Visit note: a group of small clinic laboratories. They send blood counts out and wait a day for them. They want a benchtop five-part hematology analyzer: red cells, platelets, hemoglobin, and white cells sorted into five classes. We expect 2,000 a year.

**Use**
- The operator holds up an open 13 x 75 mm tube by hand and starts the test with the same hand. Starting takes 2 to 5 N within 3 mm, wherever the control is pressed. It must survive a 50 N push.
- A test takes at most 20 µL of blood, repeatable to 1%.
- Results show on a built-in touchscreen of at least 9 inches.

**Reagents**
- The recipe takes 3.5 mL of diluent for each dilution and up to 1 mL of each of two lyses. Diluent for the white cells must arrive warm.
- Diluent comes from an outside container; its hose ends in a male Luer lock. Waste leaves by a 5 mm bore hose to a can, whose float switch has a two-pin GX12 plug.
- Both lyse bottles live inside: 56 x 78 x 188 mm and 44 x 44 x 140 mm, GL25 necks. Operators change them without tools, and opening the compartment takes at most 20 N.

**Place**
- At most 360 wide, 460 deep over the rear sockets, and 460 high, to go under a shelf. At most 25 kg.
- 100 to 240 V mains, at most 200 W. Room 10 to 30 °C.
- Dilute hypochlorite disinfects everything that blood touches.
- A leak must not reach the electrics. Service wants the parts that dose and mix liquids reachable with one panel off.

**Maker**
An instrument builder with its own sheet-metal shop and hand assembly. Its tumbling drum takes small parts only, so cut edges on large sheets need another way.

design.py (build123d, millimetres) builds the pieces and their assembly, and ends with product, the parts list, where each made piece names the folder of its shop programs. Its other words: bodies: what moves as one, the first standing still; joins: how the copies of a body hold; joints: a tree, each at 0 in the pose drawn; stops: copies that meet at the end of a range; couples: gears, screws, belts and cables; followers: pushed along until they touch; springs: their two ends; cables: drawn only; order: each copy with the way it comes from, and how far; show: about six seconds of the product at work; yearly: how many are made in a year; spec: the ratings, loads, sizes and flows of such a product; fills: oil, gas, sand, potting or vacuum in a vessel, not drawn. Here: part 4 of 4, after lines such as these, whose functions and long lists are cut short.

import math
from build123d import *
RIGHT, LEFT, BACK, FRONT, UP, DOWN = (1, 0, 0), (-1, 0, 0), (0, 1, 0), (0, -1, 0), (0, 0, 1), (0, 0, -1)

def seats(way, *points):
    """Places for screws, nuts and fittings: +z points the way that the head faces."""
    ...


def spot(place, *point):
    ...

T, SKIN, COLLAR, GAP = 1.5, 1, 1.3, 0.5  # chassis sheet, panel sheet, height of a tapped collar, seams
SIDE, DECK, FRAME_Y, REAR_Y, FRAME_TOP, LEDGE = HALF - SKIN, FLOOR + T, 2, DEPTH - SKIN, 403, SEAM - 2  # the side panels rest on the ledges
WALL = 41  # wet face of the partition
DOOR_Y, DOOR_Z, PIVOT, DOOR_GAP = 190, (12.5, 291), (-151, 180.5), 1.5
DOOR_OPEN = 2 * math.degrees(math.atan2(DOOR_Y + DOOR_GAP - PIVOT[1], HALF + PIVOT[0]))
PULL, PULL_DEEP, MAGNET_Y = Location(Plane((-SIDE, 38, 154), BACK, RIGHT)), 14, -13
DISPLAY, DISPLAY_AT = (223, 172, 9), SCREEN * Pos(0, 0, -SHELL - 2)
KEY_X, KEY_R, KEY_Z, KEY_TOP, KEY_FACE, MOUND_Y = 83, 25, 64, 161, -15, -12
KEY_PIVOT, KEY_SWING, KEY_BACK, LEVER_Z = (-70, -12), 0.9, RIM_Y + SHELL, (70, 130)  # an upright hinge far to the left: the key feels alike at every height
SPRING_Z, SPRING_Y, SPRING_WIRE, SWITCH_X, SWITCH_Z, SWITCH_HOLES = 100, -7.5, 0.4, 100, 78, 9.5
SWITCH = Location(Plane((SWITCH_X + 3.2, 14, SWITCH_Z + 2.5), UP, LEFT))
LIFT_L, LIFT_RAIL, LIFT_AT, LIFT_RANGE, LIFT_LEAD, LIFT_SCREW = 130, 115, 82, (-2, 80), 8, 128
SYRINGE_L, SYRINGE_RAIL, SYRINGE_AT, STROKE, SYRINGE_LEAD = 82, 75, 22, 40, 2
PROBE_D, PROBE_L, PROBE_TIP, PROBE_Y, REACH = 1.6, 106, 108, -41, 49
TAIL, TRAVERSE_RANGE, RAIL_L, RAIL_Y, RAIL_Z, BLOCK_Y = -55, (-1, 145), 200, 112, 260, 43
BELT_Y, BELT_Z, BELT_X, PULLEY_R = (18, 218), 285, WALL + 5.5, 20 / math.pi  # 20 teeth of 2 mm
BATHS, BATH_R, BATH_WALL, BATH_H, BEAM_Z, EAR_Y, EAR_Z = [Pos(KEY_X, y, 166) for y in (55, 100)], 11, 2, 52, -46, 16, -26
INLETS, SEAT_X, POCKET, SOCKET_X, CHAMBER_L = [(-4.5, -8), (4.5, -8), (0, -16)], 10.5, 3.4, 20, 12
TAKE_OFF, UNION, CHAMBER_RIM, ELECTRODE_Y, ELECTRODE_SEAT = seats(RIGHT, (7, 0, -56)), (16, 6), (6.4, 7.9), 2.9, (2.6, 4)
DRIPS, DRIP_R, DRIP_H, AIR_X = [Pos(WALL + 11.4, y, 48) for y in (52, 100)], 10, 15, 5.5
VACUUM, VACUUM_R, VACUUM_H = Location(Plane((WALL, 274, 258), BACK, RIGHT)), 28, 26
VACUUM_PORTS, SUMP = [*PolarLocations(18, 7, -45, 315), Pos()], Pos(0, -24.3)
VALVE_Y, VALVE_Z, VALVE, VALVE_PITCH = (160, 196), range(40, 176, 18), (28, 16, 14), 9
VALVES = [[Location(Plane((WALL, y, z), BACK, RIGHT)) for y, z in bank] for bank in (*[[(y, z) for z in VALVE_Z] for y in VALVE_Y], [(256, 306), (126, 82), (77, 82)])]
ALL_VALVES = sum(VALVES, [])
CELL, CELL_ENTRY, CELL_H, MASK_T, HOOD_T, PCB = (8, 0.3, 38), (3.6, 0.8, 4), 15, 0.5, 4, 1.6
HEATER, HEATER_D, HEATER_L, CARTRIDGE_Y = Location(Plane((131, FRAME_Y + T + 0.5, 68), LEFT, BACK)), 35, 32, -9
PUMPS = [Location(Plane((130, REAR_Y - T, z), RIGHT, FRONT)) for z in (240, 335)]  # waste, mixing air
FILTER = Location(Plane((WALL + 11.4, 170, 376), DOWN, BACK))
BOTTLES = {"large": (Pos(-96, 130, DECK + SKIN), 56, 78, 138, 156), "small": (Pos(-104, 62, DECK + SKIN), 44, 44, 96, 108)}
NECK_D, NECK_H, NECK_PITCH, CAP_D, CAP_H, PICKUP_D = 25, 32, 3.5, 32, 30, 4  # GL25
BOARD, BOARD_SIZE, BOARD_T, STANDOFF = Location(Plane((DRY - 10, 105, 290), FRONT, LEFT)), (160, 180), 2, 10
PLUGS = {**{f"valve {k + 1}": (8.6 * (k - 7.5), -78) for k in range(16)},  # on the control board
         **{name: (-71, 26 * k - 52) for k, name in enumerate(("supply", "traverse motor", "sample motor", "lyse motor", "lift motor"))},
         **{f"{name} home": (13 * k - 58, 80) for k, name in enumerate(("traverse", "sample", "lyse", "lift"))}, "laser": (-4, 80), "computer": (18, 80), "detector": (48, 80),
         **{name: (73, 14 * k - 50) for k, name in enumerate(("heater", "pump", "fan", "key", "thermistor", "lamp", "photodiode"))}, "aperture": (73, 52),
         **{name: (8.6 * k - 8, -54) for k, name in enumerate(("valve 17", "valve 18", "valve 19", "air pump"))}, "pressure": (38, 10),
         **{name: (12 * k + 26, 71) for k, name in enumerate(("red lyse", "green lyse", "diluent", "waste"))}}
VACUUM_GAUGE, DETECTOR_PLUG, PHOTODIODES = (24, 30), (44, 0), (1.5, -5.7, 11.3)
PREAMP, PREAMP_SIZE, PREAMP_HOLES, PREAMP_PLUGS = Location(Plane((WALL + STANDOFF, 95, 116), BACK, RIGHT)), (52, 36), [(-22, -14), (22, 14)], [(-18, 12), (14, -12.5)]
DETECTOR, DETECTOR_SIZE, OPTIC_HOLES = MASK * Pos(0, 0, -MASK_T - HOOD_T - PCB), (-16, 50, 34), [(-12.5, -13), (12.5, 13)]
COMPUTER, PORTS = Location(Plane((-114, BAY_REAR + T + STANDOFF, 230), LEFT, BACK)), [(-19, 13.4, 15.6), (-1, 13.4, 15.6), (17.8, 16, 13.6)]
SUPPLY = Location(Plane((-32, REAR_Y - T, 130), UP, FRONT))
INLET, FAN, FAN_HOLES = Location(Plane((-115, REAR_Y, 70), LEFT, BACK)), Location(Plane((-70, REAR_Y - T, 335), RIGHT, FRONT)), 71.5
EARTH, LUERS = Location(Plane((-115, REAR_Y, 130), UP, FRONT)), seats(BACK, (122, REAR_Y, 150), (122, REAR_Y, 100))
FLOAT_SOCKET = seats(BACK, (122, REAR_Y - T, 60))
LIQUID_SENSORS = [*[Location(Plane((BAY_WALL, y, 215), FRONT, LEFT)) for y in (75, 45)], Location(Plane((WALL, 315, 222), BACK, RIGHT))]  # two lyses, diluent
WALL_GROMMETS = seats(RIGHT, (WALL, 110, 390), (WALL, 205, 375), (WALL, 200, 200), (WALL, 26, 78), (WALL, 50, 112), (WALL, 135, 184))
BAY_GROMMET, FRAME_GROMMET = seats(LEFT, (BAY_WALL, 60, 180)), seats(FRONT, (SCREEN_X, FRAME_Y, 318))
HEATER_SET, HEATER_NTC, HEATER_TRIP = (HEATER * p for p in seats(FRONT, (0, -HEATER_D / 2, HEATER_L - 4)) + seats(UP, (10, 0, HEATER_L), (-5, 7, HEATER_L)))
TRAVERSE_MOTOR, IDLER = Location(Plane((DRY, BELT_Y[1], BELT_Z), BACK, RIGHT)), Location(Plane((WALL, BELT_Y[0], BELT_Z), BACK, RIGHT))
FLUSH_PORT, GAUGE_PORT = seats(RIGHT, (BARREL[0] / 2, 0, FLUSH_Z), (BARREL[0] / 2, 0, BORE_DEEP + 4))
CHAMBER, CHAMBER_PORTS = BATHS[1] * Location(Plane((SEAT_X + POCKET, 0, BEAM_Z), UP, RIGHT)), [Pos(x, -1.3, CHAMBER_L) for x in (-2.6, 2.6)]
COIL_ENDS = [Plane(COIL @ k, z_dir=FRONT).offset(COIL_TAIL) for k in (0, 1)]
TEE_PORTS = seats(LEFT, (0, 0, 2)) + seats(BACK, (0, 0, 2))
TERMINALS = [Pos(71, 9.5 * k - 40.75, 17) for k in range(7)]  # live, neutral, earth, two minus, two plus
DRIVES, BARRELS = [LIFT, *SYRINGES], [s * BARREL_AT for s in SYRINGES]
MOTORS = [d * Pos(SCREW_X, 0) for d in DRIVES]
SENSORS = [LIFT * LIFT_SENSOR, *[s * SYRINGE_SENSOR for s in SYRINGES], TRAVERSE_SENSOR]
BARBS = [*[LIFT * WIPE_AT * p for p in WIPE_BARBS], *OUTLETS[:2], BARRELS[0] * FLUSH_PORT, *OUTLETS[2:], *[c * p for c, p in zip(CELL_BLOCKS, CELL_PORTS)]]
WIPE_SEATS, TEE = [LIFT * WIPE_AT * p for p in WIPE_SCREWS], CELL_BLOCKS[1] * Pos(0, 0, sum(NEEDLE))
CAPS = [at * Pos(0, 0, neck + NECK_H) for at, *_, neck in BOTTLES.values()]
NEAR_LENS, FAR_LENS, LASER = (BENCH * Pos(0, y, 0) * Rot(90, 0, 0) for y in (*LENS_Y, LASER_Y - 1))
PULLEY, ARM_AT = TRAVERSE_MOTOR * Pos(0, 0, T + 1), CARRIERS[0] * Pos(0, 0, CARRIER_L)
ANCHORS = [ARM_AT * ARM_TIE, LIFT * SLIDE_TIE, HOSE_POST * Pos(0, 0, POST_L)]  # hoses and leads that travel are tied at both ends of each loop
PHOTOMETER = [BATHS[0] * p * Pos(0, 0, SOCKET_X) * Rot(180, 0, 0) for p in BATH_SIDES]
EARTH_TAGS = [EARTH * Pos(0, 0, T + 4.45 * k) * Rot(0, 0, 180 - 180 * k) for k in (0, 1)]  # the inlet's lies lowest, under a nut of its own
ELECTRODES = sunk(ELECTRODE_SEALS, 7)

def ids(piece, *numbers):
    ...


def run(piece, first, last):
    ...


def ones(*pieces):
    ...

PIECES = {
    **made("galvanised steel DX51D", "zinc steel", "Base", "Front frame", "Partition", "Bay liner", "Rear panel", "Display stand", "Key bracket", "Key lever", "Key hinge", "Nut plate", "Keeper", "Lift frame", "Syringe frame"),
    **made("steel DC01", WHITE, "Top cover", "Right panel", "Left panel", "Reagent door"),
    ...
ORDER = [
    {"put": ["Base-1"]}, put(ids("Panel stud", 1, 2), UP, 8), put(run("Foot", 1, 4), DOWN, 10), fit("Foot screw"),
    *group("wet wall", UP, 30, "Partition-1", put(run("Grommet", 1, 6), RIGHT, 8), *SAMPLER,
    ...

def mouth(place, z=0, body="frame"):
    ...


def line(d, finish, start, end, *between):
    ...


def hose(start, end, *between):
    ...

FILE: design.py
def wire(start, plug, *between, d=1.5, pin=-1):
    """To one side of a plug of the control board."""
    x, y = PLUGS[plug]
    along = Pos(0, pin * 1.25) if abs(x) > 70 else Pos(pin * 1.25, 0)
    return line(d, "black rubber", start, mouth(BOARD * Pos(x, y) * along, BOARD_T + 7), *between)


def pair(start, plug, *between, d=1.5):
    def beside(p, way, *body):
        return tuple(Vector(p) + Vector(way).cross(Vector(1, 1, 1)) * 1.5), way, *body
    return [wire(start, plug, *between, d=d), {**wire([start[0], *beside(*start[1:])], plug, *[beside(*p) for p in between], d=d, pin=1), "finish": "red rubber"}]


def eye(grommet, k, way):
    """The k-th place in a grommet."""
    return [(spot(grommet * Rot(0, 0, 51 * k), 4.5, 0, 0), way)]


def loop(k):
    """The k-th line of the bundle that rolls between the slide and the post, clear of the screw and the frame."""
    x, z = 4.5 * (k % 3 - 1), 4.5 * (k // 3)
    return [(spot(ANCHORS[1], 7 + x, 0, 7 + z), BACK, "traverse slide"), ((123 + x, 165 - z, 360), UP), (spot(ANCHORS[2], 7 + z, 0, 11.5 + x), FRONT)]


def fine(start, end, *between):
    # Lines of 1.3 mm bore; the short sleeves of hose that join them to larger tails are left out
    return line(3.2, "clear", start, end, *between)


def sensed(k, way):
    return spot(LIQUID_SENSORS[k], 0, 0, 7.5), way


def valve(bank, k, side):
    return mouth(VALVES[bank][k] * Pos(side * VALVE_PITCH, 0), VALVE[2] + 7)


def barb(n):
    return mouth(BARBS[n - 1], 8, "traverse slide" if n < 3 else "frame")


def bath_inlet(bath, k):
    return mouth(BATHS[bath] * seats(RIGHT, (BATH_R, *INLETS[k]))[0], 4)


def under_shield(y):
    return [((118, y, 112), DOWN), ((110, y + 15, 84), BACK)]


def sideways(place, way, *point, body="frame"):
    return mouth(place * seats(way, point)[0], 0, body)


COMMON, OPEN, SHUT = 0, -1, 1  # ports of a changeover valve without current; a drain valve has the outer two, and is then shut
DILUENT_VALVES = [(1, 1), (1, 2), (1, 3), (0, 7), (1, 4)]  # in a row, to probe, wipe block, white bath, rear chamber and sheath; all off, to the red bath
SUCTION = [mouth(VACUUM * p, 3 + VACUUM_H + 5) for p in (*VACUUM_PORTS, SUMP)]
HEATER_ENDS, TEE_ENDS = [mouth(HEATER * Location(end), -4) for end in COIL_ENDS], [mouth(TEE * p, 6) for p in TEE_PORTS]
LUER_TAILS, PUMP_PORTS = [mouth(p * Rot(180, 0, 0), 12) for p in LUERS], [mouth(p * Pos(x, -22), 42) for p in PUMPS for x in (-7, 7)]
HOSES = [
    hose(LUER_TAILS[0], valve(1, 0, OPEN), ((110, 316, 185), UP), ((106, 320, 220), UP), ((75, 322, 245), LEFT), sensed(2, DOWN), ((60, 225, 175), FRONT), ((95, 208, 90), DOWN)),
    hose(barb(4), valve(1, 0, COMMON), ((112, 265, 236), FRONT), ((118, 215, 150), DOWN)), hose(valve(1, 0, SHUT), valve(1, 1, COMMON)),
    *[hose(valve(*a, OPEN), valve(*b, COMMON)) for a, b in zip(DILUENT_VALVES, DILUENT_VALVES[1:])],
    hose(barb(5), valve(1, 1, SHUT), ((125, 222, 120), DOWN)), hose(barb(2), valve(1, 2, SHUT), ((122, -25, 205), UP, "traverse slide"), ((123, 5, 312), UP, "traverse slide"), *loop(2), ((150, 108, 340), DOWN), ((150, 150, 150), DOWN)),
    hose(HEATER_ENDS[1], valve(1, 3, SHUT), ((146, 55, 30), BACK)), fine(bath_inlet(0, 0), HEATER_ENDS[0], ((114, 48, 112), DOWN), ((108, 24, 32), FRONT)),
    hose(bath_inlet(1, 2), valve(1, 4, OPEN), *under_shield(110)), hose(barb(9), valve(1, 4, SHUT), ((78, 260, 322), RIGHT), ((105, 225, 300), DOWN)),
    hose(barb(3), valve(1, 5, COMMON), ((88, 208, 205), DOWN)),
    # Vacuum draws the white bath's dilution past the needle's tee into a loop of 0.4 ml; the sample syringe then pushes it back, up the needle
    fine(mouth(BATHS[0] * TAKE_OFF[0], 7), valve(2, 0, OPEN), ((112, 70, 90), BACK), ((128, 150, 110), UP), ((112, 225, 290), UP)), fine(valve(2, 0, SHUT), TEE_ENDS[0], ((82, 285, 296), BACK)),
    fine(TEE_ENDS[1], valve(0, 6, COMMON), ((75, 322, 285), RIGHT), ((108, 262, 262), FRONT), ((112, 185, 175), DOWN)), fine(valve(1, 5, SHUT), valve(0, 6, OPEN)),
    fine(["lift slide", (KEY_X, PROBE_Y, PROBE_TIP + PROBE_L - 9), UP], valve(1, 5, OPEN), ((KEY_X, PROBE_Y, PROBE_TIP + PROBE_L), UP, "lift slide"),
         ((KEY_X + 6, PROBE_Y + 7, 222), (1, 1, 0), "lift slide"), (spot(ANCHORS[0], 7, 0, 6.5), BACK, "lift slide"),
         ((116, -8, 212), BACK, "lift slide"), ((118, 50, 262), UP, "traverse slide"), ((114, 8, 316), UP, "traverse slide"), *loop(0), ((140, 112, 340), DOWN), ((135, 160, 200), DOWN)),
    *[hose(barb(6 + k), valve(1, 6 + k, COMMON), ((118 + 6 * k, 250, 240), FRONT)) for k in (0, 1)],
    # Each lyse hose has 300 mm free in the bay, for its bottle to be changed on the bench
    *[hose(mouth(CAPS[k], 20, f"{size} pickup"), valve(1, 6 + k, OPEN), *slack, sensed(k, DOWN), *eye(BAY_GROMMET[0], 3 * k, RIGHT), *eye(WALL_GROMMETS[5], 3 * k, RIGHT))
      for k, (size, slack) in enumerate((("long", [((-115, 170, 265), LEFT), ((-138, 110, 275), FRONT), ((-105, 60, 275), RIGHT)]),
                                         ("short", [((-125, 88, 225), UP), ((-138, 55, 262), FRONT), ((-105, 20, 275), RIGHT)])))],
    *[hose(bath_inlet(0, 1 + k), valve(1, 6 + k, SHUT), *under_shield(62 + 8 * k), ((120, 160, 95 + 5 * k), BACK)) for k in (0, 1)],
    *[hose(mouth(BATHS[k] * Rot(180, 0, 0), BATH_H + 20), mouth(DRIPS[k], DRIP_H + 3)) for k in (0, 1)],
    *[hose(mouth(DRIPS[k] * Rot(180, 0, 0), DRIP_H + 3), valve(0, k, OPEN), ((80 + 6 * k, 120, 18), BACK)) for k in (0, 1)],
    hose(barb(1), valve(0, 2, OPEN), ((100, -4, 188), RIGHT, "traverse slide"), ((123, 2, 212), UP, "traverse slide"), ((119, 5, 312), UP, "traverse slide"), *loop(1), ((145, 110, 340), DOWN), ((145, 140, 150), DOWN)),
    # Mixing air: one valve pulses it, the next chooses the bath
    hose(PUMP_PORTS[3], valve(2, 1, SHUT), ((150, 255, 280), DOWN), ((148, 160, 78), FRONT)), hose(valve(2, 1, OPEN), valve(2, 2, COMMON), ((98, 97, 70), FRONT)),
    *[hose(valve(2, 2, side), mouth(DRIPS[k] * Pos(AIR_X, 0), DRIP_H + 3)) for k, side in enumerate((OPEN, SHUT))],
    *[hose(mouth(CHAMBER * CHAMBER_PORTS[k], 3), end, ((130 + 5 * k, 101, 100), DOWN), ((122, 135, 80 + 5 * k), BACK)) for k, end in enumerate((valve(0, 7, SHUT), valve(0, 3, OPEN)))],
    hose(barb(8), valve(0, 5, OPEN), ((95, 270, 398), RIGHT), ((140, 235, 250), DOWN)),
    *[hose(valve(0, k, SHUT), SUCTION[n], ((100 + 5 * k, 185, 200), UP)) for k, n in enumerate((0, 6, 1, 5, 2, 7, 4))],  # the fifth valve lets air in
    hose(SUCTION[3], mouth(FILTER, 10), ((100, 235, 320), UP), ((62, 205, 392), FRONT)),
    hose(mouth(FILTER * Rot(180, 0, 0), 10), mouth(BOARD * Pos(*VACUUM_GAUGE), BOARD_T + 9), *eye(WALL_GROMMETS[0], 5, LEFT), ((-5, 95, 360), DOWN)),
    hose(SUCTION[8], PUMP_PORTS[0]), hose(PUMP_PORTS[1], LUER_TAILS[1], ((140, 272, 160), DOWN))]
LEADS = [
    *[pair(mouth(at * Rot(180, 0, 0), 26), f"valve {k + 1}", ((-2 - k, at.position.Y - 25, 190), UP)) for k, at in enumerate(ALL_VALVES)],
    pair(sideways(MOTORS[0], RIGHT, 26, 0, -29, body="traverse slide"), "lift motor", *loop(3), *eye(WALL_GROMMETS[0], 0, LEFT), d=2),
    pair(sideways(SENSORS[0], BACK, 0, 7, 10, body="traverse slide"), "lift home", ((95, -24, 330), RIGHT, "traverse slide"), *loop(4), *eye(WALL_GROMMETS[0], 3, LEFT)),
    pair(sideways(TRAVERSE_MOTOR, RIGHT, 26, 0, -29), "traverse motor", ((-12, 225, BELT_Z), FRONT), d=2), pair(sideways(SENSORS[3], BACK, 0, 7, 10), "traverse home", *eye(WALL_GROMMETS[2], 0, LEFT)),
    *[pair(sideways(MOTORS[k], RIGHT, 26, 0, -29), f"{name} motor", ((118, 212, 100), UP), *eye(WALL_GROMMETS[2], k, LEFT), d=2) for k, name in ((1, "sample"), (2, "lyse"))],
    *[pair(sideways(SENSORS[k], BACK, 0, 7, 10), f"{name} home", ((66, 215 + 56 * k, 130), RIGHT), ((114, 215 + 56 * k, 150), UP), ((102, 215, 196), FRONT), *eye(WALL_GROMMETS[2], 2 + k, LEFT))
      for k, name in ((1, "sample"), (2, "lyse"))],
    pair(mouth(LASER, 30), "laser", *eye(WALL_GROMMETS[1], 0, LEFT)),
    pair(mouth(DETECTOR * Pos(*DETECTOR_PLUG), PCB + 7), "detector", ((95, 235, 385), FRONT), *eye(WALL_GROMMETS[1], 3, LEFT), d=2),
    *[pair(mouth(at * Rot(180, 0, 0), 4), name, ((x, 38, 108), LEFT), *eye(WALL_GROMMETS[4], k, LEFT)) for k, (at, name, x) in enumerate(zip(PHOTOMETER, ("photodiode", "lamp"), (98, 54)))],
    pair(sideways(SWITCH, BACK, -8, 9.3, 3.2), "key", *eye(WALL_GROMMETS[3], 3, LEFT)), pair(mouth(HEATER_NTC, 6), "thermistor", ((100, 48, 66), LEFT), *eye(WALL_GROMMETS[3], 4, LEFT)),
    *[pair(sideways(PUMPS[k], BACK, 0, 55, 20), name, (spot(PUMPS[k], 0, 60, 45), FRONT), ((115, 225, 250), DOWN), *eye(WALL_GROMMETS[2], 5 + k, LEFT)) for k, name in enumerate(("pump", "air pump"))],
    *[pair(sideways(LIQUID_SENSORS[k], FRONT, 4, -5, 2), name, *eye(BAY_GROMMET[0], 1 + 4 * k, RIGHT), ((-20, 120, 300), UP)) for k, name in enumerate(("red lyse", "green lyse"))],
    *[pair(start, name, *way, ((85, 228, 345), UP), *eye(WALL_GROMMETS[1], k, LEFT)) for start, name, k, *way in (
        (sideways(LIQUID_SENSORS[2], BACK, 4, 5, 2), "diluent", 4, ((88, 315, 270), UP)), (mouth(BARRELS[1] * GAUGE_PORT, 20), "pressure", 5, ((130, 262, 215), UP)),
        (mouth(FLOAT_SOCKET[0] * Rot(180, 0, 0) * Pos(2.7, 0), 10), "waste", 6, ((134, 262, 150), UP)))],
    pair(sideways(FAN, RIGHT, 40, 0, 10), "fan", ((-15, 200, 300), FRONT)),
    pair(mouth(COMPUTER * Pos(-25, -24.5), 10), "computer", ((-40, 215, 270), FRONT), d=2)]
WIRES = [
    *[core for lead in LEADS for core in lead],
    *[line(1, "black rubber", mouth(at, 15), mouth(PREAMP * Pos(*PREAMP_PLUGS[0]) * Pos(x, 0), PCB + 7), *way) for at, x, way in zip(ELECTRODES, (-1.25, 1.25), ([], [((105, 80, 126), LEFT)]))],
    line(4, "grey rubber", mouth(PREAMP * Pos(*PREAMP_PLUGS[1]), PCB + 7), mouth(BOARD * Pos(*PLUGS["aperture"]), BOARD_T + 7),
         *eye(WALL_GROMMETS[4], 4, LEFT), ((8, 15, 260), UP)),  # four cores in a screen, apart from the switched leads
    line(1.5, "red rubber", mouth(HEATER * Pos(-1, CARTRIDGE_Y), HEATER_L), mouth(HEATER_TRIP * Pos(3, 0), 10), ((134, 54, 66), UP)),
    *[wire(end, "heater", ((100, 54, 58), LEFT), *eye(WALL_GROMMETS[3], 5, LEFT), pin=pin)
      for end, pin in ((mouth(HEATER * Pos(1, CARTRIDGE_Y), HEATER_L), 1), (mouth(HEATER_TRIP * Pos(-3, 0), 10), -1))],
    # touch and power leads
    line(5, "grey rubber", mouth(COMPUTER * Pos(5, -24.5), 10), mouth(DISPLAY_AT * Rot(180, 0, 0), DISPLAY[2] + 4), ((-45, 205, 305), FRONT), (spot(FRAME_GROMMET[0], 0, 0, 0), FRONT)),
    *[line(2.5, finish, mouth(SUPPLY * TERMINALS[k]), mouth(BOARD * Pos(*PLUGS["supply"]) * Pos(0, y), BOARD_T + 10)) for k, y, finish in ((6, 2, "red rubber"), (4, -2, "black rubber"))],
    *[line(2.5, finish, sideways(INLET, DOWN, x, 14, -32), mouth(SUPPLY * TERMINALS[k]), ((-92, 290, 170), UP)) for k, x, finish in ((0, -4, "brown rubber"), (1, 4, "blue rubber"))],
    *[line(2.5, "#8fb31d rubber", end, sideways(tag, RIGHT, 17, 0, 2.15)) for tag, end in zip(EARTH_TAGS, (sideways(INLET, DOWN, 0, -11.5, -32), mouth(SUPPLY * TERMINALS[2])))]]


# What moves
def joint(name, kind, moves, at, axis, limits=None, on="frame", **more):
    return {"name": name, "type": kind, "on": on, "moves": moves, "at": at, "axis": axis, **({"range": limits} if limits else {}), **more}


def screw_drive(name, k, limits, lead, on="frame"):
    at = spot(MOTORS[k], 0, 0, 0)
    return [joint(f"{name} motor", "hinge", f"{name} screw", at, DOWN, [v * 360 / lead for v in limits], on), joint(name, "slide", f"{name} slide", at, UP, limits, on)]


def carried(k, kind, n):
    return [f"Carrier-{k + 1}", f"{kind} carriage-{n}", f"{kind} nut-{n}", *run("Carrier screw", 4 * k + 1, 4 * k + 4), *run("Nut screw, thread lock", 2 * k + 1, 2 * k + 2)]


BELT_FEED, SYRINGE_RANGE = math.radians(PULLEY_R), [-STROKE / 2, STROKE / 2]

BODIES = {
    "frame": ["Base-1"], "key": ones("Aspirate key", "Key lever") + run("Lever screw", 1, 3), "switch plunger": ["Key switch plunger-1"],
    "door": ones("Reagent door", "Door pull", "Door magnet") + ids("Door stud", 1, 2) + ids("Door nut", 1, 2),
    "pulley": ones("Traverse shaft", "Pulley", "Pulley set screw, thread lock"), "idler": ["Idler-1"],
    "traverse slide": ones("Traverse carriage", "Lift frame", "Lift rail", "Lift motor", "Home sensor", "Wipe block", "Belt clamp") + ["Cable anchor-2", "Anchor screw-2"] + run("Rail screw", 1, 6)
    + [n for piece in ("Sensor screw", "Wipe screw", "Wipe spacer", "Wipe washer", "Clamp screw", "Hose barb") for n in ids(piece, 1, 2)] + run("Motor screw, thread lock", 1, 4) + run("Slide screw", 1, 4),
    "lift screw": ["Lift lead screw-1"], "lift slide": carried(0, "Lift", 1) + ones("Probe arm", "Probe", "Probe collar", "Probe set screw", "Cable anchor", "Anchor screw") + ids("Shelf screw, thread lock", 1, 2),
    "sample screw": ["Syringe lead screw-1"], "sample slide": carried(1, "Syringe", 1) + ones("Sample plunger", "Plunger nut", "Wave washer", "Plunger lock nut"),
    "lyse screw": ["Syringe lead screw-2"], "lyse slide": carried(2, "Syringe", 2) + ["Diluent plunger-1"] + ids("Lyse plunger", 1, 2) + run("Wave washer", 2, 4) + run("Plunger lock nut", 2, 4),
    "fan rotor": ["Fan rotor-1"], "rocker": ["Mains rocker-1"], "large bottle": ["Large bottle-1"], "small bottle": ["Small bottle-1"],
    "red cap": ["Red cap-1"], "green cap": ["Green cap-1"], "long pickup": ["Long pickup-1"] + ids("Pickup sleeve", 1, 2), "short pickup": ["Short pickup-1"] + ids("Pickup sleeve", 3, 4)}
JOINTS = [
    joint("key", "hinge", "key", (*KEY_PIVOT, SPRING_Z), UP, [0, KEY_SWING]),
    joint("switch", "slide", "switch plunger", spot(SWITCH, -2.5, -8.9, 3.2), BACK, [0, 1]),
    joint("door", "hinge", "door", (*PIVOT, DECK), DOWN, [0, DOOR_OPEN], holds_by=["Door magnet-1", "Keeper-1"]),
    # No catch bars the traverse while the probe is down, or ends its dip in a bath: the controller does, by home sensors and step counts
    joint("traverse motor", "hinge", "pulley", spot(PULLEY, 0, 0, 0), LEFT, [v / BELT_FEED for v in TRAVERSE_RANGE], after={"lift motor": 78 * 360 / LIFT_LEAD}),
    joint("idler", "hinge", "idler", spot(IDLER, 0, 0, 0), LEFT),
    joint("traverse", "slide", "traverse slide", (WALL, BLOCK_Y, RAIL_Z), BACK, TRAVERSE_RANGE),
    *screw_drive("lift", 0, LIFT_RANGE, LIFT_LEAD, "traverse slide"), *screw_drive("sample", 1, SYRINGE_RANGE, SYRINGE_LEAD), *screw_drive("lyse", 2, SYRINGE_RANGE, SYRINGE_LEAD),
    joint("fan", "hinge", "fan rotor", spot(FAN, 0, 0, 0), FRONT), joint("mains switch", "hinge", "rocker", spot(INLET, 0, 14, 2), UP, [0, 18]),
    *[joint(f"{size} bottle", "slide", f"{size} bottle", spot(BOTTLES[size][0], 0, 0, 0), UP, [0, 14], loose=True, after={"door": 90}) for size in BOTTLES],
    *[joint(f"{cap} cap", "screw", f"{cap} cap", spot(at, 0, 0, 0), UP, [0, 720], f"{size} bottle", pitch=NECK_PITCH, comes_out=True) for cap, size, at in zip(("red", "green"), BOTTLES, CAPS)],
    *[joint(f"{size} pickup", "hinge", f"{size} pickup", spot(at, 0, 0, 0), UP, on=f"{cap} cap") for cap, size, at in zip(("red", "green"), ("long", "short"), CAPS)]]
ACTS = [
    {"act": "door", "joint": "door", "from": 0, "to": 90, "grip": "Reagent door-1", "at": spot(PULL, -16, 0, 0), "hold": "Base-1", "by": [ones("Door magnet", "Keeper")],
     "curve": [[0, 0], [0.05, 14], [0.5, 4], [2, 0.6], [90, 0.3]], "source": "worked"},
    *[{"act": "lift", "joint": f"{size} bottle", "from": 0, "to": 14, "grip": f"{size.capitalize()} bottle-1", "at": spot(BOTTLES[size][0], -BOTTLES[size][1] / 2, 0, high), "hold": "Base-1",
       "by": ["weight"], "curve": [[0, 0], [0.5, newtons], [14, newtons]], "source": "worked"} for size, high, newtons in (("large", 100, 6), ("small", 70, 1.4))],
    *[{"act": "screw cap", "joint": f"{cap.lower()} cap", "from": 0, "to": 720, "grip": f"{cap} cap-1", "at": spot(at, -CAP_D / 2, 0, -10), "hold": f"{size} bottle-1",
       "by": [ones(f"{cap} cap", f"{size} bottle")], "curve": [[0, 0], [2, 500], [25, 40], [720, 15]], "source": "usual for such parts"} for cap, size, at in zip(("Red", "Green"), ("Large", "Small"), CAPS)],
    {"act": "luer lock", "mate": "luer male lock", "from": 0, "to": 180, "grip": "Luer port-1", "at": spot(LUERS[0], 0, 0, 11), "hold": "Base-1", "by": ["Luer taper"],
     "curve": [[0, 5], [150, 10], [180, 110]], "source": "usual for such parts"},
    {"act": "switch on", "joint": "mains switch", "from": 0, "to": 18, "grip": "Mains rocker-1", "at": spot(INLET, 7, 14, 6), "hold": "Base-1", "by": ["a bought switch's snap spring"],
     "curve": [[0, 0], [2, 3], [8, 4], [10, -1], [17, 0], [18, 6]], "source": "usual for such parts"},
    {"act": "raise the open tube over the probe", "mate": "13x75", "from": 0, "to": 50, "grip": "Probe-1", "at": (KEY_X, PROBE_Y, PROBE_TIP), "hold": "Base-1", "by": ["weight"],
     "curve": [[0, 0.1], [50, 0.1]], "source": "worked"},
    {"act": "key press", "joint": "key", "from": 0, "to": KEY_SWING, "grip": "Aspirate key-1", "at": (KEY_X, KEY_FACE + 4, KEY_Z), "hold": "Base-1", "by": ["Key spring-1", "a bought switch's snap spring"],
     "curve": [[0, 0], [0.02, 1.3], [0.6, 1.7], [0.8, 3.5], [0.82, 2.7], [0.88, 3], [KEY_SWING, 6]], "source": "worked"}]

product = {
    "name": "Benchtop 5-part hematology analyzer",
    "yearly": 2000,
    "pieces": PIECES,
    "bodies": BODIES,
    # "press": the inserts are set hot; the studs are self-clinching, the door's put in before coating. "weld": on a hot plate
    "joins": [["Screen gasket-1", "Touchscreen-1", "glue"], ["Key pin-1", "Key hinge-1", "press"], ["Probe collar-1", "Probe-1", "weld"],
              ["Door magnet-1", "Door pull-1", "glue"], *[[n, "Rear panel-1", "press"] for n in ("Earth stud-1", *run("Pump stud", 1, 4))], ["Vacuum cup-1", "Vacuum lid-1", "weld"],
              *[[f"{size} pickup-1", f"Pickup sleeve-{k}", "press"] for k, size in enumerate(("Long", "Long", "Short", "Short"), 1)],
              ["Bottle tray-1", "Base-1", "rests"], ["Drip tray-1", "Base-1", "rests"], ["Heater tube-1", "Heater block-1", "glue"],
              ["Hemoglobin lamp-1", "White bath-1", "glue"], ["Hemoglobin photodiode-1", "White bath-1", "glue"],
              *[[f"Electrode seal-{k}", n, "press"] for k, host in ((1, "Red bath-1"), (2, "Rear chamber-1")) for n in (host, f"Electrode-{k}")],
              *[[n, "Sample needle-1", "crimp"] for n in ones("Needle fitting", "Needle tee")],  # by their ferrules
              ["Near lens-1", "Optical bench-1", "glue"], ["Far lens-1", "Optical bench-1", "glue"],
              *[[n, "Front cover-1", "press"] for n in run("Cover insert", 1, 5)], *[[n, sheet, "press"] for stud, sheet in (("Door stud", "Reagent door-1"), ("Panel stud", "Base-1")) for n in ids(stud, 1, 2)],
              *[[f"Drip lid-{n}", f"Drip cup-{n}", "weld"] for n in (1, 2)], *[[f"Chamber clip-{k}", n, "clamp"] for k, n in enumerate(("Drip lid-1", "Drip lid-2", "Gauge filter-1"), 1)]],
    "joints": JOINTS,
    "stops": [{"joint": name, "at": at, "between": pair} for name, at, pair in (
        ("key", 0, ones("Key lever", "Front cover")), ("key", KEY_SWING, ones("Aspirate key", "Key bracket")),
        ("door", 0, ones("Door magnet", "Keeper")), ("door", DOOR_OPEN, ones("Reagent door", "Left panel")),
        *[("traverse", at, ["Traverse carriage-1", f"Standoff-{n}"]) for at, n in zip(TRAVERSE_RANGE, (5, 6))],
        ("lift", LIFT_RANGE[0], ones("Probe arm", "Lift frame")), ("lift", LIFT_RANGE[1], ones("Carrier", "Lift frame")),
        *[(name, at, [f"Carrier-{n + 1}", f"Syringe frame-{n}"]) for n, name in ((1, "sample"), (2, "lyse")) for at in SYRINGE_RANGE])],
    "couples": [{"follows": "lift", "drive": "lift motor", "ratio": LIFT_LEAD / 360, "between": ones("Lift nut", "Lift lead screw"), "starts": 4},
                *[{"follows": name, "drive": f"{name} motor", "ratio": SYRINGE_LEAD / 360, "between": [f"Syringe nut-{n}", f"Syringe lead screw-{n}"]} for n, name in ((1, "sample"), (2, "lyse"))],
                {"follows": "idler", "drive": "traverse motor", "between": ones("Idler", "Pulley"), "belt": "Belt-1"},
                {"follows": "traverse", "drive": "traverse motor", "ratio": BELT_FEED, "between": ones("Belt clamp", "Pulley"), "belt": "Belt-1"}],
    "followers": [{"joint": "switch", "between": ones("Key switch plunger", "Aspirate key"), "toward": -1}],
    "springs": [{"copy": "Key spring-1", "from": ["key", (KEY_X, SPRING_Y, SPRING_Z)], "to": ["frame", (KEY_X, FRAME_Y + T, SPRING_Z)]}],
    "cables": HOSES + WIRES,
    "order": ORDER,
    "show": [{"light": True, "seconds": 0.4}, {"move": {"key": KEY_SWING}, "seconds": 0.4}, {"move": {"key": 0, "sample motor": -380}, "seconds": 0.5},
             {"move": {"lift motor": 78 * 360 / LIFT_LEAD}, "seconds": 1}, {"move": {"traverse motor": (BATHS[0].position.Y - PROBE_Y) / BELT_FEED}, "seconds": 0.7},
             {"move": {"lift motor": 40 * 360 / LIFT_LEAD, "sample motor": 0, "lyse motor": 1800}, "seconds": 0.5}, {"move": {"lift motor": 78 * 360 / LIFT_LEAD, "lyse motor": 0}, "seconds": 0.4},
             {"move": {"traverse motor": 0}, "seconds": 0.7}, {"move": {"lift motor": 0}, "seconds": 1}, {"move": {"door": 90}, "seconds": 0.7}, {"move": {"door": 0}, "seconds": 0.5}],
    "fills": [{"in": "Large bottle-1", "of": "water", "litres": 0.5}, {"in": "Small bottle-1", "of": "water", "litres": 0.1}],
    "spec": {
        "size": [320, 410, 410], "volts": 230, "watts": 150, "range_c": [10, 30], "hot": {"Cartridge heater-1": 55}, "meets": ["water", "bleach"],
        "mates": [["Luer port-1", "luer female lock"], ["Large bottle-1", "GL25 neck"], ["Red cap-1", "GL25 cap"]],
        "wetted": ones("Probe", "Wipe block", "White bath", "Red bath", "Rear chamber", "Sample block", "Lyse block", "Sample plunger", "Diluent plunger", "Lyse plunger", "Sample seal", "Hose barb",
                       "Heater tube", "Flow cell", "Cell block", "Sheath block", "Sample needle", "Needle fitting", "Needle tee", "Sample bush", "Electrode", "Electrode seal",
                       "Drip cup", "Drip lid", "Vacuum cup", "Luer port", "Waste port", "Large bottle", "Long pickup"),
        "work": [{"drive": "lift motor", "by": "motor", "out": "lift", "travel": LIFT_RANGE[1] - LIFT_RANGE[0], "newtons": 10, "rated": 130},
                 {"drive": "traverse motor", "by": "motor", "out": "traverse", "travel": TRAVERSE_RANGE[1] - TRAVERSE_RANGE[0], "newtons": 10, "rated": 130},
                 *[{"drive": f"{name} motor", "by": "motor", "out": name, "travel": STROKE, "newtons": newtons, "rated": 130} for name, newtons in (("sample", 30), ("lyse", 45))]],
        "loads": [{"joint": "key", "newtons": 50}, {"in": "Sample block-1", "bar": 2}, {"in": "Lyse block-1", "bar": 2}],
        "flows": [{"of": "water", "bar": 1, "in": start, "out": end, "bore": bore} for start, end, bore in (
            (spot(BARBS[4], 0, 0, 10), spot(BARBS[2], 0, 0, 10), 0.5), (spot(BARBS[8], 0, 0, 10), spot(BARBS[7], 0, 0, 10), 0.25),
            (HEATER_ENDS[1][1], HEATER_ENDS[0][1], 1.5))],
        "acts": ACTS},
}
